**Kick-off: amphibious radio-controlled 4 x 4 chassis**

Our model club has a 1:8 off-road car body and nothing to put under it. Members want to drive it down a slipway, cross the pond and climb out again. We need one running chassis this year and no series after it.

**What it must fit**
- The body weighs 1.5 kg. Its wheel arches fix a 417 mm wheelbase, a 260 mm track and tyres 125 mm in diameter and 64 mm wide.
- The body has a fixed 4 mm peg pointing down, 123 mm ahead of the chassis's middle and 47 mm left of centre. It must come off without tools.
- The transport box takes 800 x 370 x 220 mm.
- Without the body but with batteries, it may weigh 5 kg.

**On land**
- At least 4 m/s on the level, and up a wet 20° slipway with the body on.
- 20 mm of clearance under the loaded chassis.
- It turns round within a 3 m lane.
- Ten minutes' driving on a charge.

**On fresh water**
- With the body on, 35 mm of hull side stays above still water.
- It moves and steers with its wheels stopped, for ten minutes on a charge.
- Children lift it out, so no exposed blades.
- No more than 10 ml of water inside after ten minutes afloat.

**Power and safety**
- The drive runs on 7.4 V. Our chargers take lithium packs of 7.4 V and 11.1 V.
- It must stop when the radio signal is lost.

**Workshop and money**
Members have saws, a drill press, a small lathe and a small mill, and can order parts from outside. They must be able to change a wheel or a damper with hand tools. Materials and bought parts should stay under 700 euros; members' time is free. Processes and suppliers are open.

The designer's answer:

**What the pond and the slipway ask**

1. **Design weight.** At its limit the chassis weighs 5 kg, and the body adds 1.5 kg: 6.5 kg, or 64 N. On the 20° slipway the wheels must push 64 × sin 20° = 22 N, which is 1.36 N m at a radius of 62.5 mm.

2. **A short, wide hull.** Tyres of 125 mm on a 417 mm wheelbase leave 292 mm between them. A hull 235 mm long leaves room for steering, so it gets its buoyancy from a width of 320 mm. Alone it sinks 6.5 / (0.235 × 0.320 × 1,000) = 86 mm. At 125 mm high, it keeps 39 mm dry before the tyres help.

**Keeping water out of a box with a shaft through it**

3. **Hull from PVC strip.** A formed tub needs a mould and a forming machine, which the budget can't carry for a single piece. I cement 2 mm PVC walls, with angles in the corners and round the rim, onto a frame, and bond that with sealant to a 1 mm aluminium floor. Saws and solvent cement do most of the work; the few routed sheets can be ordered.

4. **The shaft stays under water.** The axles lie 76 mm above the ground and the waterline at about 143 mm. A dry shaft would have to climb 67 mm within the 70 mm between axle and cardan cup, which is too steep for these joints. I put it at 87.5 mm and seal it. Outside the bearing in each end wall, a 0.8 mm rubber membrane with a 3.5 mm hole grips the 5 mm shaft, with a grease-filled room behind it. A rubber collar seals the servo in the front wall.

5. **A plate with keels.** The 2 mm 5052 chassis plate is cut away under the hull to save weight. The strips left total 44 mm in width: 44 × 2³ / 12 = 29 mm⁴. Two 12 x 12 x 1.5 mm aluminium angles add about 450 mm⁴ each and bridge the opening.

**Driving four wheels**

6. **Two motors, 20 to 1.** Pinions of 13 teeth drive one 87-tooth acetal spur gear, and the axles reduce by 3. At 16,000 rpm the wheels turn at 797 rpm, or 5.2 m/s. The slipway needs 1.36 / 3 = 0.45 N m at the main shaft, about 0.57 with losses. Two 540 motors give 0.38 N m continuously and 1.4 at the current limit. A single one would climb at three times its continuous torque.

7. **Bought bevel gears.** Cutting hardened bevels for one vehicle would eat the budget. I buy a 1:10 truck's spare gears, 11 and 33 teeth, and make cases, cages and outdrives to suit.

8. **Independent suspension.** A rigid axle rising 30 mm can't be driven through a cardan with 27.5 mm between its joints. So the differentials are fixed to the chassis. Each pinion points up 11.5°, which leaves about 5.7° at each cardan joint. Wishbone, upper link and half shaft are parallel and all 83.1 mm long between centres, so the half shaft needs no plunge.

9. **Hardened joints.** If one axle has all the grip, each of its half shafts carries 1.4 × 3 / 2 = 2.1 N m. Half shafts, cardan shafts, outdrives and pinion cups are 420 stainless at 46 HRC; brass barrels rock in the shafts' balls. The cardans' cups are held on their shafts' flats by M2.5 set screws, whose grip at the peak of 1.4 N m is to be tested.

10. **Springs and stops.** Each corner has an oil damper and a spring strut. A rubber in the strut ends the bump travel at about 200 N, an estimate. The 2.5 mm aluminium towers lean on a bridge over the link forks, because the shocks push up in front of or behind the towers' plates, not in line with them.

**Steering on both surfaces**

11. **Servo and bellcranks.** Scrubbing two tyres at 16 N each, with friction 0.8 and a 24 mm offset, takes 0.61 N m. The servo's rated 0.5 N m gives 0.5 / 0.020 × 18/19 × 0.029 = 0.69 N m at the knuckles. It stalls at 1.27 N m. Posts on the hub carriers stop the knuckles at 29.5° and 25°.

12. **Bilge pumps as jets.** A propeller is cheap, but it is an exposed blade and needs another shaft seal. Two bought 12 V pumps have sealed motors and covered impellers, and stand outside the hull. At 30 L/min through a 13 mm bore the water leaves at 3.8 m/s, so thrust is at most 0.5 kg/s × 3.8 = 1.9 N each. Running one pump turns the vehicle.

**Power and wiring**

13. **Two packs.** A 7.4 V, 3,300 mAh pack feeds the drive through a 40 A fuse. An 11.1 V, 1,300 mAh pack feeds the pumps through 7.5 A. Each motor pole has two leads from the controller, to share current between terminal ways. Pump leads enter through 2.5 mm holes at 157 mm, above the waterline. Ribbed hoses join pumps to copper pipes.

**Making one**
- Laser cutting: plates, towers and rubber seals; the chassis and bow plates are then bent, and the towers tapped.
- Sawing, drilling, routing and milling: PVC hull parts and the laminate inner floor.
- Nylon powder printing: axle cases, wishbones, links, hubs, rims and tray. It needs no tooling; bearing seats are machined afterwards.
- Turning and milling: shafts, cups, damper parts and motor carrier.
- Bought: motors, pumps, servo, electronics, tyres, bevel gears, stainless bearings and fasteners.

**Assembly and service**
1. Bond frame and inner floor to the floor plate; fit the motor carrier.
2. Bolt chassis plate and keels below, on sealing washers and sealant, while both ends of each bolt can be reached.
3. Cement the walls. Fit the main shaft; the bearing holders line up on it while their cement sets. Add rims and servo.
4. Swing in the rear axle, set down the steering linkage, then swing in the front axle.
5. Add tie rods, bow and stern plates, jets, latches, electronics and wheels.
6. For service, one locknut frees a wheel and M3 screws free a damper. Wall bearings push out into the hull.

**Check against the brief**
- Wheelbase, track, tyres: met, 417 mm, 260 mm, 125 x 64 mm.
- Body fixing: met for removal without tools; two sliding rods take a clip each by hand. The peg's socket, 122.7 mm ahead and 47 mm left, must move 0.3 mm forward, since its 4.2 mm bore gives the peg only 0.1 mm of play each way. With the front wall's rod alone, the body's rear would only rest on the hull's rims, and a child who lifts the vehicle by its body could drop the chassis. So the rear wall has a rod too, at the cost of another hole in the body. It stands 100 mm right of centre and the front one 56 mm left, so the line between them passes 18 mm from the middle and the chassis hangs nearly level. Whether body, clips and rims hold is to be tested: before release the chassis must be hung from the body at its full 5 kg. The clips are bought and go on with the body; the model shows neither.
- Size: met, 719 x 328 x 182 mm, or 191 mm high with the latches raised, for a box of 800 x 370 x 220 mm.
- Mass: by estimate 4.0 kg plus 0.54 kg of servo, electronics and batteries, or 4.54 kg of the 5 kg allowed. That margin is too thin for an estimate; the finished chassis must be weighed.
- Speed: 5.2 m/s at rated motor speed; to be tested under load.
- Slipway: torque is sufficient, but about 1.5 times the continuous rating, so climbs must be short. The club has yet to give the slipway's length; the motors' heating over it must then be checked. Wet grip is to be tested.
- Clearance: the keels hang 43 mm up at full droop. I estimate 18 mm of front sag, leaving 25 mm; to be tested.
- Turning: about 2.4 m over the bow's corner at estimated wheel angles of 27° and 23°; to be tested.
- Driving time: 3.3 Ah / 16 A = 12 minutes at the estimated current; to be tested.
- Freeboard: 45 mm level at 6.0 kg, hull alone. Trim at the lowest corner is to be worked out from the centre of mass, then tested.
- Water drive: 1.3 Ah / 4.4 A = 18 minutes. Thrust and steering are to be tested.
- No exposed blades: met, the impellers turn inside the pump bodies, behind strainer slots 4 mm wide.
- Leakage: to be tested. The membranes wear, and the lead holes are only about 19 mm above the calculated waterline at 6.0 kg, and 12 mm at the design weight of 6.5 kg. They must be sealed round the leads, which the model doesn't show yet.
- Supply: met, 7.4 V and 11.1 V.
- Signal loss: the receiver has a failsafe; to be tested.
- Hand-tool service: met for wheels and dampers, with 7 mm and 5.5 mm spanners and a 2 mm key.
- Cost: not costed; the parts list must be priced against the 700 euros before anything is ordered. Bought gears and pumps, PVC strip and processes without moulds serve it.

I accept two more weaknesses. The pumps can't reverse. The cemented hull makes the chassis plate's bolts hard to reach later. A third stays open. The rear shocks stand beside their wishbones and twist them: at full travel, 200 N × 22 mm = 4.4 N m turns the 28 x 7 mm nylon arm by an estimated 6°. How the rear wheels then run is to be tested, after the arm has been thickened or the shocks brought nearer its middle.

design.py (build123d, millimetres) builds the pieces and their assembly, and ends with product, the parts list, where each made piece names the folder of its shop programs. Its other words: bodies: what moves as one, the first standing still; joins: how the copies of a body hold; joints: a tree, each at 0 in the pose drawn; stops: copies that meet at the end of a range; loops: pins that close a linkage; couples: gears, screws, belts and cables; rolls: how it runs on the floor; springs: their two ends; cables: drawn only; order: each copy with the way it comes from, and how far; show: about six seconds of the product at work; along: threaded on before the wire is fixed; bends: pressed aside as the other moves; carries: the load of its use; yearly: how many are made in a year; spec: the ratings, loads, sizes and flows of such a product; drives: what moves each axis; tools: tool points with their payload. Part 1 of 4:

FILE: design.py
"""Amphibious radio-controlled 4 x 4 chassis with two pump jets. x forward, y left, z up."""

import math
from contextlib import contextmanager

from build123d import *


# ---------------------------------------------------------------- plates
CHASSIS_T, CHASSIS_Z, BEND_R = 2, 57, 2  # thickness, top face, inside radius
CHASSIS_HALF, WAIST_HALF, WAIST_X, BEND_X = 89, 20.5, 192, 233
CHASSIS_WINDOW, ROOT_X, ROOT_HALF = (196, 94), 225, 45  # beyond the wishbones the plate widens again for its tongues
SIDE_WINDOW_Y, SIDE_WINDOW_W = 72, 20  # it is cut away under the hull, to save weight
KEEL_L, KEEL_X, KEEL_Y, KEEL_LEG = 330, 5, 30, 12
PLATE_T, PLATE_HALF, PLATE_CORNER, FLOOR_T = 1.5, 121, 2, 1  # bow and stern plates; floor plate
STERN_ANGLE, STERN_TONGUE, STERN_TIP, STERN_NECK_HALF = 30, 51, 157, 45  # lengths run up the slope from the bend
BOW_ANGLE, BOW_TONGUE, BOW_NECK, BOW_NECK_HALF = 47, 27, 62, 72
BOW_KINK, BOW_BLADE, BOW_SHOULDER = 10, 85, 4
TONGUE_ROOT, TONGUE_BOLTS = 7, [(15, y) for y in (-12.5, 0, 12.5)]
M3_CLEAR, PIVOT_BORE, PILOT, FINE_PILOT = 3.4, 3.25, 2.3, 1.7  # clearance hole, printed running hole, pilots for 2.9 and 2.2 tapping screws
WASHER = (7, 3.2, 0.5)

# ---------------------------------------------------------------- hull
HULL_L, HULL_W, HULL_TOP, WALL = 235, 320, 182, 2
FLANGE, FRAME_PROUD, FRAME_W, FRAME_T, INNER_FLOOR_T = 4, 2, 15, 5, 1
FRAME_Z = CHASSIS_Z + FLOOR_T
WALL_Z = FRAME_Z + FRAME_T
FLOOR_Z = WALL_Z + INNER_FLOOR_T
IN_X, IN_Y = HULL_L / 2 - WALL, HULL_W / 2 - WALL  # inner faces of the walls
ANGLE_LEG, RIM_LEG, ANGLE_T, BOLT_INSET = 10, 8, 1.5, 6
SIDE_BOLTS_X, END_BOLTS_Y = (-75, 0, 75), (-75, -KEEL_Y, KEEL_Y, 75)
SIDE_BOLTS = [(x, s * (IN_Y - BOLT_INSET)) for s in (1, -1) for x in SIDE_BOLTS_X]
END_BOLTS = [(e * (IN_X - BOLT_INSET), y) for e in (1, -1) for y in END_BOLTS_Y]
BARS_X, BAR_L, BAR_BOLT_Y = (-68, 14), 130, 55  # levelling bars under the inner floor
FLOOR_BOLTS = [(x, s * BAR_BOLT_Y) for x in BARS_X for s in (1, -1)]
LEAD_HOLES_Y, LEAD_HOLE_Z, LEAD_HOLE = (-28, -17, 17, 28), 157, 2.5
HOLDER, HOLDER_SCREW, HOLDER_PILOT, SHAFT_HOLE = (21, 34, 8), 12, 15, 8.5  # a spigot enters the wall's hole
MEMBRANE, MEMBRANE_RECESS = (17, 3.5, 0.8), (17.5, 0.65)  # inner-tube rubber, clamped at its rim only; the shaft draws it out into a lip
GREASE_ROOM = (12, 4)  # between membrane and bearing, filled with silicone grease

# ---------------------------------------------------------------- centre drive
SHAFT_D, SHAFT_Z, SHAFT_L, SHAFT_FLAT = 5, 87.5, 267, 0.5
SET_SCREW, STOP_D, STOP_L, STOP_NOSE = 2.5, 10, 8.5, 2.5  # a collar at each wall locates the shaft
SMALL_BEARING, LARGE_BEARING = (5, 11, 5, 6.9), (8, 16, 5, 10.6)  # 685 and 688: bore, outside, width, inner ring
PINION_BEARING = (5, 16, 5, 8.5)  # 625, next to the bevel pinion's teeth
SHOULDER_D = 6.8  # bears on a 685's inner ring only
JOURNAL_SHOULDER = LARGE_BEARING[3] - 0.2  # likewise on a 688's
BEARING_SEAT, CARRIER_SEAT = SMALL_BEARING[1] - 0.02, SMALL_BEARING[1] - 0.01  # bored tight for a 685: in plastics, in aluminium
MODULE, PINION_TEETH, SPUR_TEETH, SHIFT, BACKLASH = 0.5, 13, 87, 0.3, 0.06  # 20 to 1 with the axles
MOTOR_Y = MODULE * (PINION_TEETH + SPUR_TEETH) / 2
MOTOR_X, MOTOR_D, MOTOR_L, MOTOR_BOSS, MOTOR_SHAFT, MOTOR_SCREW = 17, 35.8, 50, 13, 3.175, 12.5  # 540 motor face
MOTOR_SHAFT_L, MOTOR_FLAT = 13, 0.25
CARRIER_T, CARRIER_HALF, CARRIER_TOP, CARRIER_SCREW_Y, CARRIER_SINK = 6, 37, 105, 12, (6.5, 1)
CARRIER_X = MOTOR_X - CARRIER_T
PINION_FACE, PINION_BORE = 6.5, 3.16  # pressed on, flush with the end of the motor's shaft
SPUR_HUB, SPUR_HUB_L, SPUR_FACE, SPUR_NOSE, SPUR_PIN_L = 20, 7, 6, 2, 16  # a pin through hub and shaft drives it
SPUR_X = MOTOR_X - SMALL_BEARING[2] - SPUR_NOSE - SPUR_FACE  # rear face of the teeth
COVER_X, COVER_ROOF_L, COVER_WING_L, COVER_HALF, COVER_WALL = -9.5, 23.5, 43.5, 45.5, 2
COVER_RIDGE, COVER_EAVE, COVER_WING, COVER_SCREW = 118, 106.5, 101, (4.5, 41)
FOOT_W, FOOT_H, FOOT_Y = 10, 8, 42.5

# ---------------------------------------------------------------- ball, barrel and pin joints
CUP_D, CUP_BORE, CUP_MOUTH, CUP_DEPTH, CROSS_PIN = 10, 7.2, 2.5, 4, 2
CUP_LEAD, STUB_FLARE = (0.3, 0.3), (0.9, 1.2)  # the mouths' chamfers, across and along; the stub axle's lets its joint bend 35 degrees
BALL_D, FORK_W, BARREL_D, BARREL_L = 7, 2.2, 4, 5.6
CARDAN_FORK, HALF_SHAFT_FORK = 1.7, 2.8  # as deep as each pin swings
PIN_SEAT, PIN_EYE, HARD_EYE = CROSS_PIN - 0.02, CROSS_PIN + 0.03, CROSS_PIN + 0.1  # reamed tight; running; running, in a cup that is hardened afterwards
CARDAN_SLOT = (CROSS_PIN + 1.15, CROSS_PIN + 0.15)  # the cardans plunge in the pinions' hardened cups as the chassis flexes
CARDAN_X, CARDAN_CUP_L, CARDAN_SCREW, CARDAN_D, HALF_SHAFT_D = 138, 11, 7.5, 4, 4

# ---------------------------------------------------------------- axles; u runs from an axle toward the hull
AXLE_X, DIFF_Z, TRACK, TYRE_D, TYRE_W = 208.5, 76, 260, 125, 64
WHEEL_Z = TYRE_D / 2
BEVEL_MODULE, BEVEL_TEETH, CROWN_TEETH, BEVEL_FACE, BEVEL_SHIFT = 1, 11, 33, 5, 0.3
DIFF_MODULE, SIDE_TEETH, SPIDER_TEETH, DIFF_FACE = 0.8, 14, 10, 2.4
CAGE_D, CAGE_INSIDE, CAGE_BACK, SPIDER_BACK, JOURNAL_Y = 21, 6, 8.5, 6.85, 10.6
CAGE_BORE, OUTDRIVE_BORE, SPIDER_ROOM, SPIDER_PIN, SPIDER_SEAT = 12.8, 5.1, 5, 3, 2.97  # the pin's holes are reamed tight
PIN_RING, PIN_RING_GROOVE = (20, 1), 1.3  # an O-ring over its ends keeps it in
CAGE_SCREWS = [(8.5 * math.cos(math.radians(a)), 8.5 * math.sin(math.radians(a))) for a in (60, 120, 240, 300)]
SQUARE, SQUARE_R, STEM_SEAL, STEM_SEAL_SEAT = 4, 1, (SHAFT_D, 1), (6.6, 1.8)  # each outdrive's square in its side gear, and the O-ring behind it
CASE_R, CHAMBER_R, CASE_HALF, BOSS_HALF, BOSS_R, NOSE_R, NOSE_U = 19, 17.3, 12.3, 16.8, 10, 8.7, 32.8
PINION_TILT = 11.5  # the pinion points up, so that both joints of its cardan bend by half as much
PINION_SEATS_U, PINION_JOINT_U = (18.2, 28), 44  # along the pinion
SHIM_T, PINION_SHIM_D, CROWN_SHIM_D = 0.2, 7, 10  # shims set the mesh: one behind the pinion, one each side of the differential
INNER_POST, OUTER_POST, CASE_POST_D = (27.5, 9.5, 16.5), (-20.3, 7.5, 8), 6.6  # u, y and top of the case's screw posts
CASE_SCREWS = [(u, s * y, top) for u, y, top in (INNER_POST, OUTER_POST) for s in (1, -1)]
CASE_DOWELS, DOWEL_BOSS, DOWEL_L = [(14, 14.5), (-14, -14.5)], 6, 8  # line up the case's halves
CASE_PIPS_U, PIP_D, PIP_H = (15, -10), 5, 1.5  # cones under the case find its place on the chassis plate
CARDAN_L = math.dist((AXLE_X - CARDAN_X, SHAFT_Z - DIFF_Z), [PINION_JOINT_U * f(math.radians(PINION_TILT)) for f in (math.cos, math.sin)])
JOINT_IN, JOINT_OUT = 24, 106  # the half shaft's joints; the outer one lies on the kingpin
PIVOT_BACK, ARM_BELOW, LINK_ABOVE = 7.5, 14, 15  # wishbone and link pivots from those joints
PIVOT_Y = JOINT_IN - PIVOT_BACK
DROOP = math.atan2(DIFF_Z - WHEEL_Z, JOINT_OUT - JOINT_IN)
ARM_L = math.hypot(DIFF_Z - WHEEL_Z, JOINT_OUT - JOINT_IN)
ARM_HALF, ARM_T, PIVOT_D, LUG_HALF, HUB_HALF = 14, 7, 7.2, 19, 8
ARM_WINDOW_D, ARM_WINDOWS_Y, ARM_SLOT_HALF = 12, (14, 32), 7  # they leave wide rails, since the rear shocks twist the wishbone
EYE_W, EYE_ROOM, LINK_LUG, LUG_D = 3.9, 4.2, 4.5, 6.6  # links and shocks turn on bushes that their screws clamp
LINK_NECK, LINK_BELLY, LINK_TAPER = 5, 7, 20  # the upper link is a strut: deep along its middle, slim where it swings in its forks
HINGE_PIN, CLIP_GROOVE, CLIP_GROOVE_W, PIN_END = 3, 2.3, 0.7, 1.3  # DIN 6799
HUB_SEATS, HUB_D, KINGPIN_SEAT, HUB_LUG = (6, 12), 15.5, 10.5, 6
BUSH_D, BUSH_L, BUSH_EYE, INSERT_HOLE = 4.5, 3.2, 4.7, 4
STUB_HEX_Y, HEX_AF, HEX_L, HEX_PIN, RIM_DISC, STUB_THREAD = 17, 12, 6.5, 3, 3.5, 10  # 12 mm wheel hexagon, M4 nut
BEAD_D, RIM_W, RIM_WALL, RIM_WINDOWS, TREAD_PITCHES, TREAD_DEPTH = 72, 58, 1.6, 10, 18, 2.5

# ---------------------------------------------------------------- towers and shocks; z runs up a shock and is 0 at its top eye
TOWER_T, TOWER_FOOT, TOWER_BAR = 2.5, 87, 106
TOWER_SCREW = 23.5  # above the axle; it keeps the tower upright
BRIDGE_HALF, BRIDGE_Z, BRIDGE_POCKET_Y = 17.5, (20, 26), (4, 11)  # the shocks tip the tower onto this bridge over both link forks
REAR_TOWER = [(69, TOWER_FOOT), (91, 124), (91, 135), (62, 135), (59, TOWER_BAR)]  # the lower edge is full at the elbow, which both shocks twist
FRONT_TOWER = [(58, TOWER_FOOT), (70, 100), (70, 146), (58, 146), (56, TOWER_BAR)]
SHOCK_L, EYE_D, EYE_END, EYE_FLATS = 79, 8, 3.5, 3.7
SHOCK_SEATS = {"rear damper": (71, 0), "rear strut": (54.5, -5), "front": (47, 7)}  # along and above the wishbone
SHOCK_TOPS_Y = {"rear damper": 86.5, "rear strut": 66.5, "front": 64}
SPACER_D, SPACER_BORE, NUT_H = 6, 3.2, 2.4
SHOCK_SPACERS = {"rear damper": 10, "rear strut": 13.2, "front damper": 13.2, "front strut": 6.2}  # at the top eyes
EYE_SEATS = {**{shock: -LINK_LUG - TOWER_T - SHOCK_SPACERS[shock] for shock in ("rear damper", "rear strut")},  # u of the face that each eye's bush is clamped to
             "front damper": LINK_LUG - SHOCK_SPACERS["front damper"], "front strut": LINK_LUG + TOWER_T + SHOCK_SPACERS["front strut"]}
FOOT_BOLT, FOOT_BOSS, FOOT_NOSE, FOOT_SWING = 35, 9.5, 2.5, 8.8  # the lower eyes sit on bosses of the wishbone, bolted right through
CAP_D, CAP_TOP, CAP_LIP, CAP_END, CAP_THREAD, CAP_FLUTES = 16.5, -5.5, -6.5, -14, 12, 16  # M12 x 1
BODY_D, BODY_LOW_D, BODY_TOP, BODY_FLOOR, BODY_END, SHOCK_BORE = 13.5, 12.5, -8.5, -37, -41.2, 9
COLLAR_D, COLLAR_TOP, COLLAR_T = 19, -27, 2
GLAND_D, GLAND_TOP, GUIDE_L = 5.5, -38, 1.4
ROD_D, ROD_THREAD, PISTON_T, SPIGOT_H = 3, 6, 3, 1.5
ROD_SEAL, LID_SEAL, LID_GAP = (ROD_D, 1.5), (SHOCK_BORE, 1), 0.8  # O-rings; the cap seats on the body and leaves that gap
STRUT_D, STRUT_FLANGE, STRUT_TOP, STRUT_END = 12, 16, -15, -34.5
SEAT_Z, PISTON_Z = {"damper": -68.5, "strut": -55.5}, {"damper": BODY_FLOOR, "strut": -31}
BUFFER, BUFFER_POCKET = (7, ROD_D, 6), (10, 3)  # a bump rubber takes the blow; at about 200 N it is pressed home into its pocket in the strut's foot
ROD_SEAT_Z = {"damper": SEAT_Z["damper"] + SPIGOT_H, "strut": SEAT_Z["strut"] + SPIGOT_H - BUFFER_POCKET[1]}  # where each rod enters its foot
STRUT_STROKE = STRUT_END - SEAT_Z["strut"] - SPIGOT_H
COILS = {"damper": dict(wire=1.2, outer=16.4, active_coils=6, free_length=46, fitted_length=COLLAR_TOP - COLLAR_T - SEAT_Z["damper"]),
         "strut": dict(wire=1, outer=15, active_coils=9, free_length=50, fitted_length=STRUT_TOP - SEAT_Z["strut"])}

# ---------------------------------------------------------------- steering
SERVO_Y, SERVO_Z, SERVO_CASE, SERVO_AXIS = -37, 97, (54, 26.5), 14
SERVO_DOWN, SERVO_UP, SERVO_EAR, SERVO_CORNER = 40.5, 9, 3, 2.5
SERVO_RANGE = [-32, 37]  # the transmitter's end points, set for equal locks
SERVO_GROMMET, SERVO_NOTCH = (5, 4), (5.5, 7)  # across and long: the lead's grommet, and the notch in wall and frame that lets it in
SERVO_REBATE, SEAL_T, SEAL_SQUEEZE = (1.55, 3.8), 3, 0.35  # a rubber collar seals the servo in the wall, and its tongue fills the notch
SERVO_MID = SERVO_CASE[0] / 2 - SERVO_AXIS
SERVO_HOLES = [(SERVO_MID + a * 32.5, b * 7.5) for a in (1, -1) for b in (1, -1)]
SERVO_FRAME = (78, 34, 6)
SERVO_X = HULL_L / 2 + SERVO_FRAME[2]
SAVER_Z, SAVER_T, HORN_R = 10.5, 6, 20
POST_U, POST_Y, POST_D, POST_FLANGE = 46, KEEL_Y, 5, 1.5
POST_H = DIFF_Z + INNER_POST[2] - CHASSIS_Z
CRANK_FRONT, CRANK_REAR, CRANK_T, CRANK_LOW = 19, 18, 4, 2
STEER_ARM, STUD_SEAT, STUD_THREAD, STUD_RISE, DRAG_STUD_Y, DRAG_T, BRACE_T = (29, -8), 3, 6, 4.5, -12, 3, 2
STEER_ROOT, STEER_ARM_W = (6.5, 9), 7
INNER_LOCK, OUTER_LOCK, LOCK_POST_D = 29.5, 25, 4  # the knuckle meets its carrier just beyond the servo's end points
TIE_ROD, SERVO_ROD = 55, 35

# ---------------------------------------------------------------- pumps and jets
PUMP_X, PUMP_Y, PUMP_TOE = -159.5, 48, 20  # the outlets point aft and inward
PUMP_D, PUMP_H, STRAINER_D, STRAINER_H, PUMP_CAP_Z, PUMP_RIBS_Z, PUMP_TIE_Z = 55, 112.5, 62, 38, 82, 100.5, 90
PUMP_FLOOR, SPIGOT_Z, SPIGOT_D, SPIGOT_END = 26, 65, 19, 47  # 3/4 inch hose spigot
PUMP_SCREW = (PUMP_Y - KEEL_Y) / math.cos(math.radians(PUMP_TOE))  # the inner screw passes through the keel
HOSE_START, HOSE_L, HOSE_D, HOSE_BORE, HOSE_RIBS, REDUCER_L = 30, 36, 28, 18, 6, 11
PIPE_D, PIPE_WALL, PIPE_R, PIPE_KNEE = 15, 1, 24, 78  # 15 x 1 copper tube; its elbows are bends
COUPLING = (16.6, PIPE_D + 0.1, 20)  # the soldered socket between each pipe's two bends
JET_Y, JET_Z, JET_KNEE_X, SLEEVE_X, SLEEVE_D, SLEEVE_SOCKET = 64, 102, -262, -274, 17.5, 13
OUTLET_L, OUTLET_W, OUTLET_T = 63, 33, 4.5

# ---------------------------------------------------------------- electrics
ESC, ESC_Y, ESC_Z, PAD_T, STRAP_W, STRAP_REACH = (37, 55, 18.5), 84.5, 117.5, 6, 12, 32
TERMINAL, TERMINAL_Z = (26.6, 20.5, 14.5), 163
FRONT_TERMINALS_Y, REAR_TERMINALS_Y = (31, 4), (-50, 0, 50)
RECEIVER, RECEIVER_Y, SHELF = (43, 23, 12), -49.5, (50, 30, 3)
RECEIVER_PLUGS = {name: 4.2 * k for k, name in enumerate(("left pump", "right pump", "servo", "converter", "controller"), -2)}  # four channels and the supply port
BOARD, BOARD_X, BOARD_Z, BOARD_HOLES = (56, 26, 1.6), 46, 150, [(-24.5, 10), (24.5, 10)]
BOARD_HOLE, BOARD_PADS_X, BOARD_PADS_Y = 2.7, 25.4, (1.3, -3.3)  # in at +x, out at -x; plus, minus
RAIL, RAIL_X, RAIL_CAP_L = (116, 9, 6), 44, 60
GUIDE, GUIDE_BORE, GUIDE_SLOT, LATCH_OFF = (10, 8.5, 62), 4.2, 2.5, 5.2  # the bore lies so far from the wall
LATCH_D, LATCH_L, LATCH_HEAD = 4, 76, (7, 18)
LATCH_TIP, LATCH_EYE = (3, 10), (1.3, 2.5)  # rises through rim and body, and takes a body clip
LATCH_RING, LATCH_GROOVE = (2.5, 1), (70, 71.3)  # an O-ring's friction keeps it up or down
GUIDE_IN, GUIDE_OUT = (56, 90), (47, 84)  # y, and the height of the lower end; the outer one is a socket for the body's peg
REAR_LATCH_Y = -100  # across from the front latch, so that the chassis hangs nearly level from the body
LATCH_Z = GUIDE_IN[1] + GUIDE[2] + LATCH_HEAD[1]  # the top of its head, when it is down
LATCH_LIFT = HULL_TOP - ANGLE_T - LATCH_Z
SWITCH, SWITCH_AT, PLUG, PLUG_AT = (11, 18, 8), (-17, 163), (18, 6, 4), (7, 74, 124)
FUSE, FUSE_AT, PUMP_SWITCH, PUMP_SWITCH_AT = (32, 14, 12), (-20, 140), (40, 24, 9), (-75, 140)
PACK_PLUG, PACK_PLUGS_AT, DRIVE_FUSE_AT = (24, 16, 8), [(43, -112), (48, -136)], (79, -115.6)
PACK_LEAD = 3.5  # 14 AWG in silicone, from the drive pack to the controller
PACK_X, PACK_Y, DRIVE_PACK, PUMP_PACK, TRAY_T = -45, -124, (105, 34, 20), (105, 34, 15), 4
TRAY_POST = (12, 5, 32)  # wide, thick at the root and high: one at each end stops both packs

X, Y, Z = Vector(1, 0, 0), Vector(0, 1, 0), Vector(0, 0, 1)
ADD, CUT = Mode.ADD, Mode.SUBTRACT
ON_BASE = (Align.CENTER, Align.CENTER, Align.MIN)


# ================================================================ features
def block(xs, ys, zs, mode=ADD):
    """A box between two values on each axis."""
    with Locations(tuple(sum(span) / 2 for span in (xs, ys, zs))):
        Box(*(abs(b - a) for a, b in (xs, ys, zs)), mode=mode)


def pin(d, start, end, mode=ADD):
    """A cylinder from one point to another."""
    way = Vector(end) - Vector(start)
    with Locations(Plane(start, z_dir=way)):
        Cylinder(d / 2, way.length, align=ON_BASE, mode=mode)


def disc(d, z0, z1, mode=ADD, at=(0, 0)):
    pin(d, (*at, z0), (*at, z1), mode)


def holes(d, places, z0, z1):
    for place in places:
        disc(d, z0, z1, CUT, place)


def both(half):
    return -half, half


def outline(points, plane=Plane.XY):
    with BuildSketch(plane) as sketch:
        with BuildLine():
            Polyline(*points, close=True)
        make_face()
    return sketch.sketch


def mirrored(half):
    """An outline from its half at positive y."""
    return [*half, *[(x, -y) for x, y in reversed(half) if y]]


def turned(profile, mode=ADD):
    """Revolves (radius, z) corners about z."""
    revolve(outline(profile, Plane.XZ), Axis.Z, mode=mode)


def lever(a, b, da, db, z0, z1):
    """A flat arm with round ends."""
    way = (Vector(b) - Vector(a)).normalized()
    side = Vector(-way.Y, way.X)
    corners = [Vector(p) + side * (s * d / 2) for p, d, s in ((a, da, 1), (a, da, -1), (b, db, -1), (b, db, 1))]
    extrude(outline([(c.X, c.Y) for c in corners], Plane.XY.offset(z0)), z1 - z0, dir=Z)
    disc(da, z0, z1, at=a)
    disc(db, z0, z1, at=b)


def sin(degrees):
    return math.sin(math.radians(degrees))


def cos(degrees):
    return math.cos(math.radians(degrees))


# ================================================================ plates
def slope(end):
    """The underside of the chassis plate's tongue at the bow (1) or the stern (-1); x runs up the slope."""
    angle, r = BOW_ANGLE if end > 0 else STERN_ANGLE, BEND_R + CHASSIS_T
    origin = (end * (BEND_X + r * sin(angle)), 0, r * (1 - cos(angle)))
    return Plane(origin, (end * cos(angle), 0, sin(angle)), (-end * sin(angle), 0, cos(angle)))


def tongue(end):
    length, half = (BOW_TONGUE, BOW_NECK_HALF) if end > 0 else (STERN_TONGUE, CHASSIS_HALF)
    return [(0, ROOT_HALF), (TONGUE_ROOT, ROOT_HALF), (TONGUE_ROOT, half), (length, half)]


CHASSIS_END = [(WAIST_X, WAIST_HALF), (ROOT_X, WAIST_HALF), (ROOT_X, ROOT_HALF), (BEND_X, ROOT_HALF)]
CHASSIS_EDGE = [*[(-x, y) for x, y in reversed(CHASSIS_END)], (-WAIST_X, 70), (-170, CHASSIS_HALF), (125, CHASSIS_HALF), (160, 36), (WAIST_X, 36), *CHASSIS_END]


def pump_place(side):
    return Location((PUMP_X, side * PUMP_Y, CHASSIS_Z), (0, 0, 180 + side * PUMP_TOE))


CASE_BOLTS = [(e * (AXLE_X - u), y) for e in (1, -1) for u, y, _ in CASE_SCREWS]
PIP_HOLES = [(e * (AXLE_X - u), 0) for e in (1, -1) for u in CASE_PIPS_U]
POST_BOLTS = [(AXLE_X - POST_U, s * POST_Y) for s in (1, -1)]
PUMP_BOLTS = [tuple((pump_place(s) * Pos(0, k * PUMP_SCREW)).position)[:2] for s in (1, -1) for k in (1, -1)]
KEEL_BOLTS_X = [x for x, y in END_BOLTS + POST_BOLTS + PUMP_BOLTS if math.isclose(y, KEEL_Y)]
CARRIER_BOLTS = [(MOTOR_X - CARRIER_T / 2, s * CARRIER_SCREW_Y) for s in (1, -1)]


def chassis_openings():
    with BuildSketch() as openings:
        RectangleRounded(*CHASSIS_WINDOW, 10)
        with Locations((0, SIDE_WINDOW_Y), (0, -SIDE_WINDOW_Y)):
            SlotOverall(CHASSIS_WINDOW[0], SIDE_WINDOW_W)
        with Locations(*PIP_HOLES):
            Circle(PIP_D / 2 + 0.1)
    return openings.sketch


def make_chassis_plate():
    with BuildPart() as plate:
        with BuildSketch():
            add(outline(mirrored(CHASSIS_EDGE)))
            add(chassis_openings(), mode=CUT)
        extrude(amount=CHASSIS_T)
        holes(M3_CLEAR, END_BOLTS + FLOOR_BOLTS + CASE_BOLTS + POST_BOLTS + PUMP_BOLTS, 0, CHASSIS_T)
        for end, angle in ((1, BOW_ANGLE), (-1, STERN_ANGLE)):
            root = outline(mirrored([(0, ROOT_HALF), (CHASSIS_T, ROOT_HALF)]), Plane((end * BEND_X, 0, 0), Z, X))
            revolve(root, Axis((end * BEND_X, 0, CHASSIS_T + BEND_R), -end * Y), angle)
            with BuildSketch(slope(end)):
                add(outline(mirrored(tongue(end))))
                with Locations(*TONGUE_BOLTS):
                    Circle(M3_CLEAR / 2, mode=CUT)
            extrude(amount=CHASSIS_T, dir=slope(end).z_dir)
    return plate.part


JET_S = (JET_Z - (CHASSIS_Z - CHASSIS_T) - slope(-1).origin.Z) / sin(STERN_ANGLE)  # where the jets' axes meet the stern plate
JET_BORE = PIPE_D - 2 * PIPE_WALL


def blunt(half, plane=Plane.XY):
    """A bow or stern plate's outline, with its outer corners rounded."""
    with BuildSketch(plane) as flat:
        add(outline(mirrored(half)))
        fillet([v for v in flat.vertices() if math.isclose(abs(v.Y), PLATE_HALF)], PLATE_CORNER)
    return flat.sketch


def make_stern_plate():
    edge = [(TONGUE_ROOT, STERN_NECK_HALF), (STERN_TONGUE, STERN_NECK_HALF), (STERN_TONGUE, PLATE_HALF), (STERN_TIP, PLATE_HALF)]
    beyond = PLATE_T / math.tan(math.radians(STERN_ANGLE))  # the jet leaves the underside so much further up
    with BuildPart() as plate:
        with BuildSketch():
            add(blunt(edge))
            with Locations(*[(JET_S + beyond / 2, s * JET_Y) for s in (1, -1)]):
                SlotOverall(JET_BORE / sin(STERN_ANGLE) + beyond, JET_BORE, mode=CUT)
        extrude(amount=PLATE_T, dir=Z)
        holes(M3_CLEAR, TONGUE_BOLTS, 0, PLATE_T)
    return plate.part


BOW_NECK_EDGE = [(TONGUE_ROOT, BOW_NECK_HALF), (BOW_NECK, BOW_NECK_HALF)]
BOW_BLADE_EDGE = [(0, BOW_NECK_HALF), (BOW_SHOULDER, BOW_NECK_HALF), (BOW_SHOULDER, PLATE_HALF), (BOW_BLADE, PLATE_HALF)]


def make_bow_plate():
    kink = Axis((BOW_NECK, 0, -BEND_R), Y)
    blade = Plane((BOW_NECK + BEND_R * sin(BOW_KINK), 0, BEND_R * (cos(BOW_KINK) - 1)), (cos(BOW_KINK), 0, -sin(BOW_KINK)), (sin(BOW_KINK), 0, cos(BOW_KINK)))
    with BuildPart() as plate:
        extrude(outline(mirrored(BOW_NECK_EDGE)), PLATE_T, dir=Z)
        revolve(outline(mirrored([(0, BOW_NECK_HALF), (PLATE_T, BOW_NECK_HALF)]), Plane((BOW_NECK, 0, 0), Z, X)), kink, BOW_KINK)
        extrude(blunt(BOW_BLADE_EDGE, blade), PLATE_T, dir=blade.z_dir)
        holes(M3_CLEAR, TONGUE_BOLTS, 0, PLATE_T)
    return plate.part


def floor_sheet(length, width, thickness):
    with BuildPart() as sheet:
        with BuildSketch():
            RectangleRounded(length, width, 1)
        extrude(amount=thickness)
        holes(M3_CLEAR, SIDE_BOLTS + END_BOLTS + FLOOR_BOLTS + CARRIER_BOLTS, 0, thickness)
    return sheet.part


def make_floor_plate():
    return floor_sheet(HULL_L + 2 * FLANGE, HULL_W + 2 * FLANGE, FLOOR_T)


def make_inner_floor():
    return floor_sheet(2 * IN_X - 0.2, 2 * IN_Y - 0.2, INNER_FLOOR_T)


# ================================================================ hull: PVC strips lie along x, centred
FRAME_BOLT = FRAME_PROUD + WALL + BOLT_INSET - FRAME_W / 2  # the bolts' line, inward from a frame strip's middle
STRIPS = {  # length, width, thickness; holes as (x, y, diameter)
    "Side frame": (HULL_L + 2 * FRAME_PROUD, FRAME_W, FRAME_T, [(x, FRAME_BOLT, M3_CLEAR) for x in SIDE_BOLTS_X]),
    "End frame": (HULL_W + 2 * (FRAME_PROUD - FRAME_W), FRAME_W, FRAME_T, [(y, FRAME_BOLT, M3_CLEAR) for y in END_BOLTS_Y]),
    "Levelling bar": (BAR_L, 12, FRAME_T, [(s * BAR_BOLT_Y, 0, M3_CLEAR) for s in (1, -1)]),
    "Carrier bar": (BAR_L, 12, FRAME_T, [(s * y, 0, M3_CLEAR) for s in (1, -1) for y in (BAR_BOLT_Y, CARRIER_SCREW_Y)]),
    "Side wall": (HULL_L, HULL_TOP - WALL_Z, WALL, []),
    "Cover foot": (COVER_WING_L, FOOT_W, FOOT_H, [(COVER_SCREW[0] - COVER_WING_L / 2, FOOT_Y - COVER_SCREW[1], 3)]),
    "Controller pad": (2 * STRAP_REACH + STRAP_W, 30, PAD_T, [(s * STRAP_REACH, 0, INSERT_HOLE) for s in (1, -1)]),
    "Receiver shelf": (*SHELF, []),
    "Board rail": (*RAIL, [(BOARD_X - RAIL_X + x, -1.5, FINE_PILOT) for x, _ in BOARD_HOLES]),
}
ANGLES = {  # length, leg; holes as (x, y, diameter)
    "Side base angle": (2 * IN_X, ANGLE_LEG, [(x, BOLT_INSET, M3_CLEAR) for x in SIDE_BOLTS_X]),
    "End base angle": (2 * (IN_Y - ANGLE_LEG), ANGLE_LEG, [(y, BOLT_INSET, M3_CLEAR) for y in END_BOLTS_Y]),
    "Corner angle": (HULL_TOP - RIM_LEG - FLOOR_Z - ANGLE_LEG, ANGLE_LEG, []),
    "Side rim": (2 * IN_X, RIM_LEG, []),
    "End rim": (2 * (IN_Y - RIM_LEG), RIM_LEG, [(REAR_LATCH_Y, LATCH_OFF, LATCH_TIP[0] + 0.2)]),
    "Front rim": (2 * (IN_Y - RIM_LEG), RIM_LEG, [(-GUIDE_IN[0], LATCH_OFF, LATCH_TIP[0] + 0.2)]),
    "Left keel": (KEEL_L, KEEL_LEG, [(x - KEEL_X, BOLT_INSET, M3_CLEAR) for x in KEEL_BOLTS_X]),
    "Right keel": (KEEL_L, KEEL_LEG, [(KEEL_X - x, BOLT_INSET, M3_CLEAR) for x in KEEL_BOLTS_X]),
}


def make_strip(name):
    length, width, thickness, drilled = STRIPS[name]
    with BuildPart() as strip:
        Box(length, width, thickness, align=ON_BASE)
        for x, y, d in drilled:
            disc(d, 0, thickness, CUT, (x, y))
    return strip.part


def make_angle(name):
    length, leg, drilled = ANGLES[name]
    section = [(0, 0), (leg, 0), (leg, ANGLE_T), (ANGLE_T, ANGLE_T), (ANGLE_T, leg), (0, leg)]
    with BuildPart() as angle:
        extrude(outline(section, Plane.YZ), length / 2, both=True)
        for x, y, d in drilled:
            disc(d, 0, ANGLE_T, CUT, (x, y))
    return angle.part


def servo_window(gap=0.25, grow=0):
    """Round the servo's case, with the notch for its grommet at -x."""
    with BuildSketch() as window:
        RectangleRounded(SERVO_CASE[0] + 2 * gap, SERVO_CASE[1] + 2 * gap, SERVO_CORNER + gap)
        with Locations((-SERVO_CASE[0] / 2, 0)):
            SlotOverall(2 * (SERVO_NOTCH[1] + grow), SERVO_NOTCH[0] + 2 * grow)
        fillet([v for v in window.vertices() if math.isclose(v.X, -SERVO_CASE[0] / 2 - gap) and abs(v.Y) < SERVO_NOTCH[0]], 1 - grow)
    return window.sketch


def make_end_wall(front):
    """Lies flat: x is the product's y, and y its height."""
    with BuildPart() as wall:
        block(both(IN_Y), (WALL_Z, HULL_TOP), (0, WALL))
        holes(HOLDER_PILOT, [(0, SHAFT_Z)], 0, WALL)
        if front:
            extrude(Location((SERVO_Y - SERVO_MID, SERVO_Z, 0), (0, 0, 180)) * servo_window(), WALL, mode=CUT)
        else:
            holes(LEAD_HOLE, [(y, LEAD_HOLE_Z) for y in LEAD_HOLES_Y], 0, WALL)
    return wall.part


SEAL_LEAD = 0.5


def make_servo_frame():
    """Its underside is cemented to the wall; the rebate for the seal opens outward."""
    with BuildPart() as frame:
        with BuildSketch():
            RectangleRounded(*SERVO_FRAME[:2], 2)
            add(servo_window(), mode=CUT)
        extrude(amount=SERVO_FRAME[2])
        extrude(Pos(0, 0, SERVO_FRAME[2]) * servo_window(SERVO_REBATE[0]), -SERVO_REBATE[1], mode=CUT)
        chamfer(frame.faces().sort_by(Axis.Z)[-1].inner_wires()[0].edges(), SEAL_LEAD)
        holes(INSERT_HOLE, [(x - SERVO_MID, y) for x, y in SERVO_HOLES], 0, SERVO_FRAME[2])
    return frame.part


def make_servo_seal():
    with BuildPart() as seal:
        with BuildSketch():
            add(servo_window(SERVO_REBATE[0] + SEAL_SQUEEZE, SEAL_SQUEEZE))
            RectangleRounded(*SERVO_CASE, SERVO_CORNER, mode=CUT)
        extrude(amount=SEAL_T)
    return seal.part


HOLDER_HOLES, HOLDER_TOP = [(0, s * HOLDER_SCREW) for s in (1, -1)], HOLDER[2] + WALL


def exit_plate(thickness, screw_hole):
    with BuildPart() as plate:
        with BuildSketch():
            RectangleRounded(*HOLDER[:2], 4)
        extrude(amount=thickness)
        disc(GREASE_ROOM[0], 0, GREASE_ROOM[1], CUT)
        holes(screw_hole, HOLDER_HOLES, 0, thickness)
    return plate.part


def make_bearing_holder():
    """Its seat opens into the hull, so that the bearing can be pushed out and changed."""
    with BuildPart() as holder:
        add(exit_plate(HOLDER[2], 3))
        disc(HOLDER_PILOT - 0.2, HOLDER[2], HOLDER_TOP)
        disc(SHAFT_HOLE, 0, HOLDER_TOP, CUT)
        disc(BEARING_SEAT, HOLDER_TOP - SMALL_BEARING[2], HOLDER_TOP, CUT)
        disc(MEMBRANE_RECESS[0], 0, MEMBRANE_RECESS[1], CUT)
    return holder.part


def make_membrane():
    return make_sleeve(*MEMBRANE)


def make_seal_plate():
    return exit_plate(PLATE_T, M3_CLEAR)


def make_latch_guide():
    with BuildPart() as guide:
        block(both(GUIDE[0] / 2), (0, GUIDE[1]), (0, GUIDE[2]))
        disc(GUIDE_BORE, 0, GUIDE[2], CUT, (0, LATCH_OFF))
        block(both(GUIDE_SLOT / 2), (LATCH_OFF, GUIDE[1]), (0, GUIDE[2]), CUT)
    return guide.part


LATCH_ROD = [(0, -LATCH_TIP[1]), (LATCH_TIP[0] / 2 - 0.5, -LATCH_TIP[1]), (LATCH_TIP[0] / 2, 0.5 - LATCH_TIP[1]), (LATCH_TIP[0] / 2, 0),
             (LATCH_HEAD[0] / 2 - 0.5, 0), (LATCH_HEAD[0] / 2, 0.5), (LATCH_HEAD[0] / 2, LATCH_HEAD[1]), (LATCH_D / 2, LATCH_HEAD[1]),
             (LATCH_D / 2, LATCH_L - 0.3), (LATCH_D / 2 - 0.3, LATCH_L), (0, LATCH_L)]


def make_latch_rod():
    with BuildPart() as rod:
        turned(LATCH_ROD)
        turned([(LATCH_RING[0] / 2, LATCH_GROOVE[0]), *((LATCH_D, z) for z in LATCH_GROOVE), (LATCH_RING[0] / 2, LATCH_GROOVE[1])], CUT)
        cross_hole(LATCH_EYE[0], LATCH_EYE[1] - LATCH_TIP[1])
    return rod.part


# ================================================================ centre drive
def involute_teeth(teeth, shift):
    """A spur gear's outline, 20 degrees, with a tooth on +x."""
    pitch = MODULE * teeth / 2
    base = pitch * cos(20)
    unwound = lambda r: math.tan(a := math.acos(min(base / r, 1))) - a
    half = lambda r: (MODULE * (math.pi / 2 + 2 * shift * sin(20) / cos(20)) - BACKLASH) / (2 * pitch) + unwound(pitch) - unwound(r)
    radii = [pitch + MODULE * (shift + height) for height in (-1.25, -0.5, 0.25, 1)]
    flanks = [(r, -half(r)) for r in radii] + [(r, half(r)) for r in reversed(radii)]
    return outline([(r * math.cos(a + k * math.tau / teeth), r * math.sin(a + k * math.tau / teeth)) for k in range(teeth) for r, a in flanks])


def make_motor_pinion():
    with BuildPart() as pinion:
        extrude(involute_teeth(PINION_TEETH, SHIFT), PINION_FACE)
        disc(PINION_BORE, 0, PINION_FACE, CUT)
    return pinion.part


SPUR_PIN_Z = -SPUR_HUB_L / 2


def make_spur_gear():
    with BuildPart() as gear:
        extrude(involute_teeth(SPUR_TEETH, -SHIFT), SPUR_FACE)
        disc(SPUR_HUB, -SPUR_HUB_L, 0)
        disc(SHOULDER_D, SPUR_FACE, SPUR_FACE + SPUR_NOSE)
        disc(SHAFT_D + 0.02, -SPUR_HUB_L, SPUR_FACE + SPUR_NOSE, CUT)
        pin(CROSS_PIN, (0, -SPUR_HUB, SPUR_PIN_Z), (0, SPUR_HUB, SPUR_PIN_Z), CUT)
    return gear.part


STOP_SCREW_Z = -(STOP_L + STOP_NOSE) / 2
SHAFT_COLLAR = [(0, 0), (SHOULDER_D / 2, 0), (SHOULDER_D / 2, -STOP_NOSE), (STOP_D / 2, -STOP_NOSE), (STOP_D / 2, -STOP_L), (0, -STOP_L)]


def make_shaft_collar():
    """Its nose bears on the inner ring of the bearing in the wall."""
    with BuildPart() as collar:
        turned(SHAFT_COLLAR)
        disc(SHAFT_D + 0.02, -STOP_L, 0, CUT)
        pin(SET_SCREW, (0, 0, STOP_SCREW_Z), (0, STOP_D, STOP_SCREW_Z), CUT)
    return collar.part


SHAFT_SCREWS_X = sorted([*both(IN_X + STOP_SCREW_Z), *both(CARDAN_X - CARDAN_SCREW)])
SHAFT_FLATS = [(x - 3, x + 3) for x in SHAFT_SCREWS_X]
MAIN_SHAFT = [(0, -SHAFT_L / 2), (SHAFT_D / 2 - 0.3, -SHAFT_L / 2), (SHAFT_D / 2, 0.3 - SHAFT_L / 2),
              (SHAFT_D / 2, SHAFT_L / 2 - 0.3), (SHAFT_D / 2 - 0.3, SHAFT_L / 2), (0, SHAFT_L / 2)]


def make_main_shaft():
    with BuildPart() as shaft:
        turned(MAIN_SHAFT)
        for span in SHAFT_FLATS:
            block(both(SHAFT_D), (SHAFT_D / 2 - SHAFT_FLAT, SHAFT_D), span, CUT)
        pin(PIN_SEAT, (0, -SHAFT_D, SPUR_X + SPUR_PIN_Z), (0, SHAFT_D, SPUR_X + SPUR_PIN_Z), CUT)
    return shaft.part


MOTOR_HOLES = [(s * MOTOR_Y, k * MOTOR_SCREW) for s in (1, -1) for k in (1, -1)]
CARRIER_FOOT, CARRIER_TAP = FLOOR_Z - SHAFT_Z, 9


def make_motor_carrier():
    """Its origin is on the main shaft; the motors seat on the top face."""
    with BuildPart() as carrier:
        with BuildSketch() as face:
            add(outline([(-CARRIER_HALF, CARRIER_FOOT), (CARRIER_HALF, CARRIER_FOOT), (CARRIER_HALF, CARRIER_TOP - SHAFT_Z), (-CARRIER_HALF, CARRIER_TOP - SHAFT_Z)]))
            fillet(face.vertices().group_by(Axis.Y)[-1], 10)
        extrude(amount=CARRIER_T)
        disc(SHAFT_HOLE, 0, CARRIER_T, CUT)
        disc(CARRIER_SEAT, CARRIER_T - SMALL_BEARING[2], CARRIER_T, CUT)
        holes(MOTOR_BOSS + 0.1, [(s * MOTOR_Y, 0) for s in (1, -1)], 0, CARRIER_T)
        holes(M3_CLEAR, MOTOR_HOLES, 0, CARRIER_T)
        holes(CARRIER_SINK[0], MOTOR_HOLES, 0, CARRIER_SINK[1])
        for _, y in CARRIER_BOLTS:
            pin(3, (y, CARRIER_FOOT, CARRIER_T / 2), (y, CARRIER_FOOT + CARRIER_TAP, CARRIER_T / 2), CUT)
            pin(2.5, (y, CARRIER_FOOT, CARRIER_T / 2), (y, CARRIER_FOOT + CARRIER_TAP + 1.5, CARRIER_T / 2), CUT)
    return carrier.part


COVER_FOOT_Z = FLOOR_Z + FOOT_H
COVER_SEAT = COVER_FOOT_Z + 28.5  # where its screws' heads bear


def make_gear_cover():
    """Lies on its rear wall: x is the product's y, and y its height."""
    def gable(inset):
        half = COVER_HALF - inset
        return outline([(-half, COVER_FOOT_Z), (half, COVER_FOOT_Z), (half, COVER_EAVE - inset), (0, COVER_RIDGE - inset), (-half, COVER_EAVE - inset)])

    with BuildPart() as cover:
        extrude(gable(0), COVER_ROOF_L)
        extrude(Pos(0, 0, COVER_WALL) * gable(COVER_WALL), COVER_ROOF_L, mode=CUT)
        for s in (1, -1):
            block((s * (COVER_HALF - COVER_WALL), s * COVER_HALF), (COVER_FOOT_Z, COVER_WING), (0, COVER_WING_L))
            block((s * (COVER_SCREW[1] - 4), s * COVER_HALF), (COVER_FOOT_Z, COVER_EAVE), (0, 2 * COVER_SCREW[0]))
            column = lambda height: (s * COVER_SCREW[1], height, COVER_SCREW[0])
            pin(M3_CLEAR, column(COVER_FOOT_Z), column(COVER_RIDGE), CUT)
            pin(6.2, column(COVER_SEAT), column(COVER_RIDGE), CUT)
        disc(SHAFT_D + 2, 0, COVER_WALL, CUT, (0, SHAFT_Z))
        block(both(SHAFT_D / 2 + 1), (COVER_FOOT_Z, SHAFT_Z), (0, COVER_WALL), CUT)
    return cover.part


# ================================================================ joints of the drive shafts: each has its origin at the joint's centre
def cup(tail, lead=CUP_LEAD):
    """A cup's section, mouth at +z, followed by the corners of its tail."""
    return [(0, -CUP_DEPTH), (CUP_BORE / 2, -CUP_DEPTH), (CUP_BORE / 2, CUP_MOUTH - lead[1]), (CUP_BORE / 2 + lead[0], CUP_MOUTH), (CUP_D / 2, CUP_MOUTH), *tail]


def cross_hole(d, z=0):
    pin(d, (-CUP_D, 0, z), (CUP_D, 0, z), CUT)


OUTDRIVE_BACK = JOURNAL_Y + LARGE_BEARING[2] + 0.5 - JOINT_IN  # it slides in its side gear, with 0.5 to spare
OUTDRIVE_END, OUTDRIVE_FLAT = 2 - JOINT_IN, CAGE_INSIDE + SQUARE_R - JOINT_IN
OUTDRIVE = cup([(CUP_D / 2, OUTDRIVE_BACK), (SHAFT_D / 2, OUTDRIVE_BACK), (SHAFT_D / 2, OUTDRIVE_END + 0.3), (SHAFT_D / 2 - 0.3, OUTDRIVE_END), (0, OUTDRIVE_END)])
STUB_SEAT, STUB_END = STUB_HEX_Y + HEX_L - 1.5, STUB_HEX_Y + HEX_L + STUB_THREAD
STUB_AXLE = cup([(CUP_D / 2, 0.5 - HUB_SEATS[0]), (SHOULDER_D / 2, 0.5 - HUB_SEATS[0]), (SHOULDER_D / 2, -HUB_SEATS[0]), (SHAFT_D / 2, -HUB_SEATS[0]),
                 (SHAFT_D / 2, -STUB_SEAT), (2, -STUB_SEAT - 0.5), (2, 0.5 - STUB_END), (1.5, -STUB_END), (0, -STUB_END)], STUB_FLARE)
CARDAN_CUP = cup([(CUP_D / 2, 0.5 - CARDAN_CUP_L), (SHOULDER_D / 2, 0.5 - CARDAN_CUP_L), (SHOULDER_D / 2, -CARDAN_CUP_L), (0, -CARDAN_CUP_L)])


def make_outdrive():
    with BuildPart() as outdrive:
        turned(OUTDRIVE)
        cross_hole(HARD_EYE)
        with BuildSketch(Plane.XZ) as run_out:
            with Locations(*[(s * (SQUARE + SHAFT_D) / 2, OUTDRIVE_END) for s in (1, -1)]):
                RectangleRounded(SHAFT_D, 2 * (OUTDRIVE_FLAT - OUTDRIVE_END), SQUARE_R)
        for turn in (0, 90):
            extrude(Rot(0, 0, turn) * run_out.sketch, SHAFT_D, both=True, mode=CUT)
    return outdrive.part


def make_stub_axle():
    with BuildPart() as stub:
        turned(STUB_AXLE)
        cross_hole(PIN_EYE)
        cross_hole(PIN_SEAT, -STUB_HEX_Y - HEX_PIN)
    return stub.part


def shaft_cup():
    """A cup that a set screw holds on the flat of a 5 mm shaft."""
    turned(CARDAN_CUP)
    disc(SHAFT_D + 0.02, -CARDAN_CUP_L, 0, CUT)
    pin(SET_SCREW, (0, 0, -CARDAN_SCREW), (0, CUP_D, -CARDAN_SCREW), CUT)


def make_cardan_cup():
    with BuildPart() as hub:
        shaft_cup()
        cross_hole(PIN_EYE)
    return hub.part


def make_pinion_cup():
    with BuildPart() as hub:
        shaft_cup()
        with BuildSketch(Plane.YZ):
            SlotOverall(*CARDAN_SLOT, rotation=90)
        extrude(amount=CUP_D, both=True, mode=CUT)
    return hub.part


BALL_END, NECK_R = 3, 1.5  # the balls are faced off so far beyond their centres; the radius that blends them into the shank


def ball_shaft(length, d, fork):
    """The cross pins swing in the forks along x; the barrels lie along y."""
    with BuildPart() as shaft:
        disc(d, 0, length)
        with Locations((0, 0, 0), (0, 0, length)):
            Sphere(BALL_D / 2)
        fillet([edge for edge in shaft.edges().filter_by(GeomType.CIRCLE) if abs(edge.radius - d / 2) < 0.01], NECK_R)
        for z, out in ((0, -1), (length, 1)):
            block(both(BALL_D), both(BALL_D), (z + out * BALL_END, z + out * BALL_D), CUT)
            block(both(BALL_D), both(FORK_W / 2), (z - out * fork, z + out * BALL_D), CUT)
            pin(BARREL_D, (0, -BALL_D, z), (0, BALL_D, z), CUT)
    return shaft.part


def make_half_shaft():
    return ball_shaft(ARM_L, HALF_SHAFT_D, HALF_SHAFT_FORK)


def make_cardan_shaft():
    return ball_shaft(CARDAN_L, CARDAN_D, CARDAN_FORK)


BARREL = [(0, -BARREL_L / 2), (BARREL_D / 2 - 0.23, -BARREL_L / 2), (BARREL_D / 2 - 0.03, 0.2 - BARREL_L / 2),
          (BARREL_D / 2 - 0.03, BARREL_L / 2 - 0.2), (BARREL_D / 2 - 0.23, BARREL_L / 2), (0, BARREL_L / 2)]


def make_barrel():
    with BuildPart() as barrel:
        turned(BARREL)
        cross_hole(PIN_SEAT)
    return barrel.part

# ================================================================ differential: bevel gears have their apex at the origin
def bevel_gear(module, teeth, mate, face, back, shift=0, phase=0, height=1, pressure=20):
    """Straight teeth, spherical involutes, on a body that ends at z = back; phase 0 puts a tooth on +x, 0.5 a gap."""
    cone = math.atan2(teeth, mate)
    reach = module * teeth / (2 * math.sin(cone))
    tip, root = (cone + math.atan(module * h / reach) for h in (height + shift, shift - height - 0.25))
    base = math.asin(math.sin(cone) * cos(pressure))
    unwound = lambda f: math.acos(math.cos(f) / math.cos(base)) / math.sin(base) - math.acos(math.tan(base) / math.tan(f)) if f > base else 0
    half = lambda f: (math.pi / 2 + 2 * shift * math.tan(math.radians(pressure)) - BACKLASH / module) / teeth + unwound(cone) - unwound(f)
    cones = [root + (tip - root) * k / 3 for k in range(4)]
    flanks = [(f, -half(f)) for f in cones] + [(f, half(f)) for f in reversed(cones)]
    rays = [(math.tan(f), a + (k + phase) * math.tau / teeth) for k in range(teeth) for f, a in flanks]
    spot = lambda r, f: (r * math.sin(f) / math.cos(f - cone), r * math.cos(f) / math.cos(f - cone))
    toe, heel, over, under = reach - face, reach, tip + 0.02, root - 0.02
    with BuildPart() as gear:
        loft([outline([(z * t * math.cos(a), z * t * math.sin(a)) for t, a in rays], Plane.XY.offset(z)) for z in (1, back + 1)], ruled=True)
        turned([(0, spot(toe, under)[1]), spot(toe, under), spot(toe, over), spot(heel, over), spot(heel, under),
                (spot(heel, under)[0] - (back - spot(heel, under)[1]) / math.tan(cone), back), (0, back)], Mode.INTERSECT)
    return gear.part


JOURNAL_FACE = JOURNAL_Y - SHIM_T


def journal(side):
    """The shoulder and the seat of a 688 bearing on the differential, bored for an outdrive and its O-ring."""
    disc(JOURNAL_SHOULDER, side * CAGE_BACK, side * JOURNAL_FACE)
    disc(LARGE_BEARING[0], side * JOURNAL_FACE, side * (JOURNAL_Y + LARGE_BEARING[2]))
    disc(OUTDRIVE_BORE, 0, side * BOSS_HALF, CUT)
    disc(STEM_SEAL_SEAT[0], 0, side * (CAGE_INSIDE + STEM_SEAL_SEAT[1]), CUT)


def make_crown_wheel():
    with BuildPart() as crown:
        add(bevel_gear(BEVEL_MODULE, CROWN_TEETH, BEVEL_TEETH, BEVEL_FACE, CAGE_BACK, -BEVEL_SHIFT, 0.5 - CROWN_TEETH * PINION_TILT / 360))
        disc(CAGE_D + 0.2, 0, CAGE_INSIDE, CUT)
        journal(1)
        holes(2.4, CAGE_SCREWS, 0, CAGE_BACK)
    return crown.part


def make_bevel_pinion():
    end = PINION_JOINT_U - CUP_DEPTH - 0.5
    with BuildPart() as pinion:
        add(bevel_gear(BEVEL_MODULE, BEVEL_TEETH, CROWN_TEETH, BEVEL_FACE, 17.2, BEVEL_SHIFT))
        disc(SHOULDER_D, 15, PINION_SEATS_U[0] - SHIM_T)
        disc(SHAFT_D, 15, end)
        block(both(SHAFT_D), (SHAFT_D / 2 - SHAFT_FLAT, SHAFT_D), (end - 6, end), CUT)
    return pinion.part


def make_side_gear():
    with BuildPart() as gear:
        add(bevel_gear(DIFF_MODULE, SIDE_TEETH, SPIDER_TEETH, DIFF_FACE, CAGE_INSIDE - 0.1, phase=0.5, height=0.9, pressure=25))
        with BuildSketch():
            Circle(SHAFT_D / 2 + 0.02)
            Rectangle(SQUARE + 0.04, SQUARE + 0.04, mode=Mode.INTERSECT)
        extrude(amount=CAGE_INSIDE, mode=CUT)
    return gear.part


def make_spider_gear():
    with BuildPart() as gear:
        add(bevel_gear(DIFF_MODULE, SPIDER_TEETH, SIDE_TEETH, DIFF_FACE, SPIDER_BACK, height=0.9, pressure=25))
        disc(SPIDER_PIN + 0.06, 0, SPIDER_BACK, CUT)
    return gear.part


def spider_pocket():
    with BuildSketch() as pocket:
        RectangleRounded(2 * SPIDER_BACK + 0.2, 2 * SPIDER_ROOM, 1.6)
    return pocket.sketch


def make_differential_cage():
    with BuildPart() as cage:
        disc(CAGE_D, -CAGE_BACK, CAGE_INSIDE)
        journal(-1)
        disc(CAGE_BORE, -CAGE_INSIDE, CAGE_INSIDE, CUT)
        extrude(Pos(0, 0, -SPIDER_ROOM) * spider_pocket(), CAGE_INSIDE + SPIDER_ROOM, dir=Z, mode=CUT)
        turned([(r, z * PIN_RING_GROOVE / 2) for r, z in ((PIN_RING[0] / 2, -1), (CAGE_D, -1), (CAGE_D, 1), (PIN_RING[0] / 2, 1))], CUT)
        pin(SPIDER_SEAT, (-CAGE_D, 0, 0), (CAGE_D, 0, 0), CUT)
        holes(FINE_PILOT, CAGE_SCREWS, -CAGE_BACK, CAGE_INSIDE)
    return cage.part


LEVEL, CASE_FOOT = Rot(0, PINION_TILT, 0), CHASSIS_Z - DIFF_Z  # the vehicle's axes, as an axle case sees them
DOWEL_HOLES = {-1: CROSS_PIN, 1: PIN_EYE}


def link_lugs():
    """On the cover: a fork for each upper link, the bridge that the tower leans on, and the boss for its screw."""
    boss = [(u, 0, TOWER_SCREW) for u in both(LINK_LUG)]
    pin(PIVOT_D, *boss)
    block(both(LINK_LUG), both(CASE_HALF), (BOSS_R, BRIDGE_Z[0]))
    block(both(LINK_LUG), both(BRIDGE_HALF), BRIDGE_Z)
    pin(PILOT, *boss, CUT)
    for s in (1, -1):
        block(both(EYE_ROOM / 2), [s * y for y in BRIDGE_POCKET_Y], (CASE_R, BRIDGE_Z[1]), CUT)
        for k in (1, -1):
            face = (k * EYE_ROOM / 2, k * LINK_LUG)
            pin(PIVOT_D, *[(u, s * PIVOT_Y, LINK_ABOVE) for u in face])
            block(face, (s * (CASE_HALF - 1), s * BOSS_HALF), (BOSS_R - 3, LINK_ABOVE))
            block(face, (s * (CASE_HALF - 1), s * BRIDGE_HALF), (LINK_ABOVE, BRIDGE_Z[0]))
        pin(M3_CLEAR, (-LINK_LUG, s * PIVOT_Y, LINK_ABOVE), (LINK_LUG, s * PIVOT_Y, LINK_ABOVE), CUT)


def case_foot():
    """On the lower half: the foot with its pips, and two lugs for each wishbone."""
    block((OUTER_POST[0], INNER_POST[0]), both(CASE_HALF - 2), (CASE_FOOT, CASE_FOOT + 2))
    with Locations(*[Pos(u, 0, CASE_FOOT) * Rot(180, 0, 0) for u in CASE_PIPS_U]):
        Cone(PIP_D / 2, PIP_D / 2 - 1, PIP_H, align=ON_BASE)
    for s in (1, -1):
        for k in (1, -1):
            face = (k * (ARM_HALF + 0.2), k * LUG_HALF)
            pin(PIVOT_D, *[(u, s * PIVOT_Y, -ARM_BELOW) for u in face])
            block(face, (0, s * PIVOT_Y), (CASE_FOOT, PIVOT_D / 2 - ARM_BELOW - 0.2))
        pin(PIVOT_BORE - 0.15, (-LUG_HALF, s * PIVOT_Y, -ARM_BELOW), (LUG_HALF, s * PIVOT_Y, -ARM_BELOW), CUT)


def axle_case(up):
    """The upper (1) or lower (-1) half. Its origin is on the axle; the pinion lies along +x, and the halves meet at z = 0."""
    across = lambda d, half, mode=ADD: pin(d, (0, -half, 0), (0, half, 0), mode)
    along = lambda d, u0, u1, mode=ADD: pin(d, (u0, 0, 0), (u1, 0, 0), mode)
    shoulder = PINION_SEATS_U[0] + PINION_BEARING[2]
    with BuildPart() as case:
        across(2 * CASE_R - 0.2, CASE_HALF)
        across(2 * BOSS_R, BOSS_HALF)
        along(PINION_BEARING[1] + 5, 0, shoulder + 2)
        along(2 * NOSE_R, 0, NOSE_U)
        for u, y in CASE_DOWELS:
            lever((u, y), (u, math.copysign(CASE_HALF - 1, y)), DOWEL_BOSS, DOWEL_BOSS, *both(DOWEL_L / 2))
        with Locations(LEVEL):
            for u, y, top in CASE_SCREWS:
                disc(CASE_POST_D, CASE_FOOT, top, at=(u, y))
            (link_lugs if up > 0 else case_foot)()
            for u, y, top in CASE_SCREWS:
                disc(3.2 if up > 0 else PILOT, CASE_FOOT, top, CUT, (u, y))
                disc(6, top, CASE_R, CUT, (u, y))
        block(both(2 * CASE_R), both(2 * CASE_R), (0, -up * 2 * CASE_R), CUT)
        across(2 * CHAMBER_R, JOURNAL_Y, CUT)
        across(LARGE_BEARING[1], JOURNAL_Y + LARGE_BEARING[2], CUT)
        across(13.5, BOSS_HALF, CUT)
        along(PINION_BEARING[1], 0, shoulder, CUT)
        along(9.5, 0, NOSE_U, CUT)
        along(BEARING_SEAT, PINION_SEATS_U[1], NOSE_U, CUT)
        holes(DOWEL_HOLES[up], CASE_DOWELS, *both(DOWEL_L / 2))
    return case.part


def make_axle_case():
    return axle_case(-1)


def make_axle_cover():
    return axle_case(1)
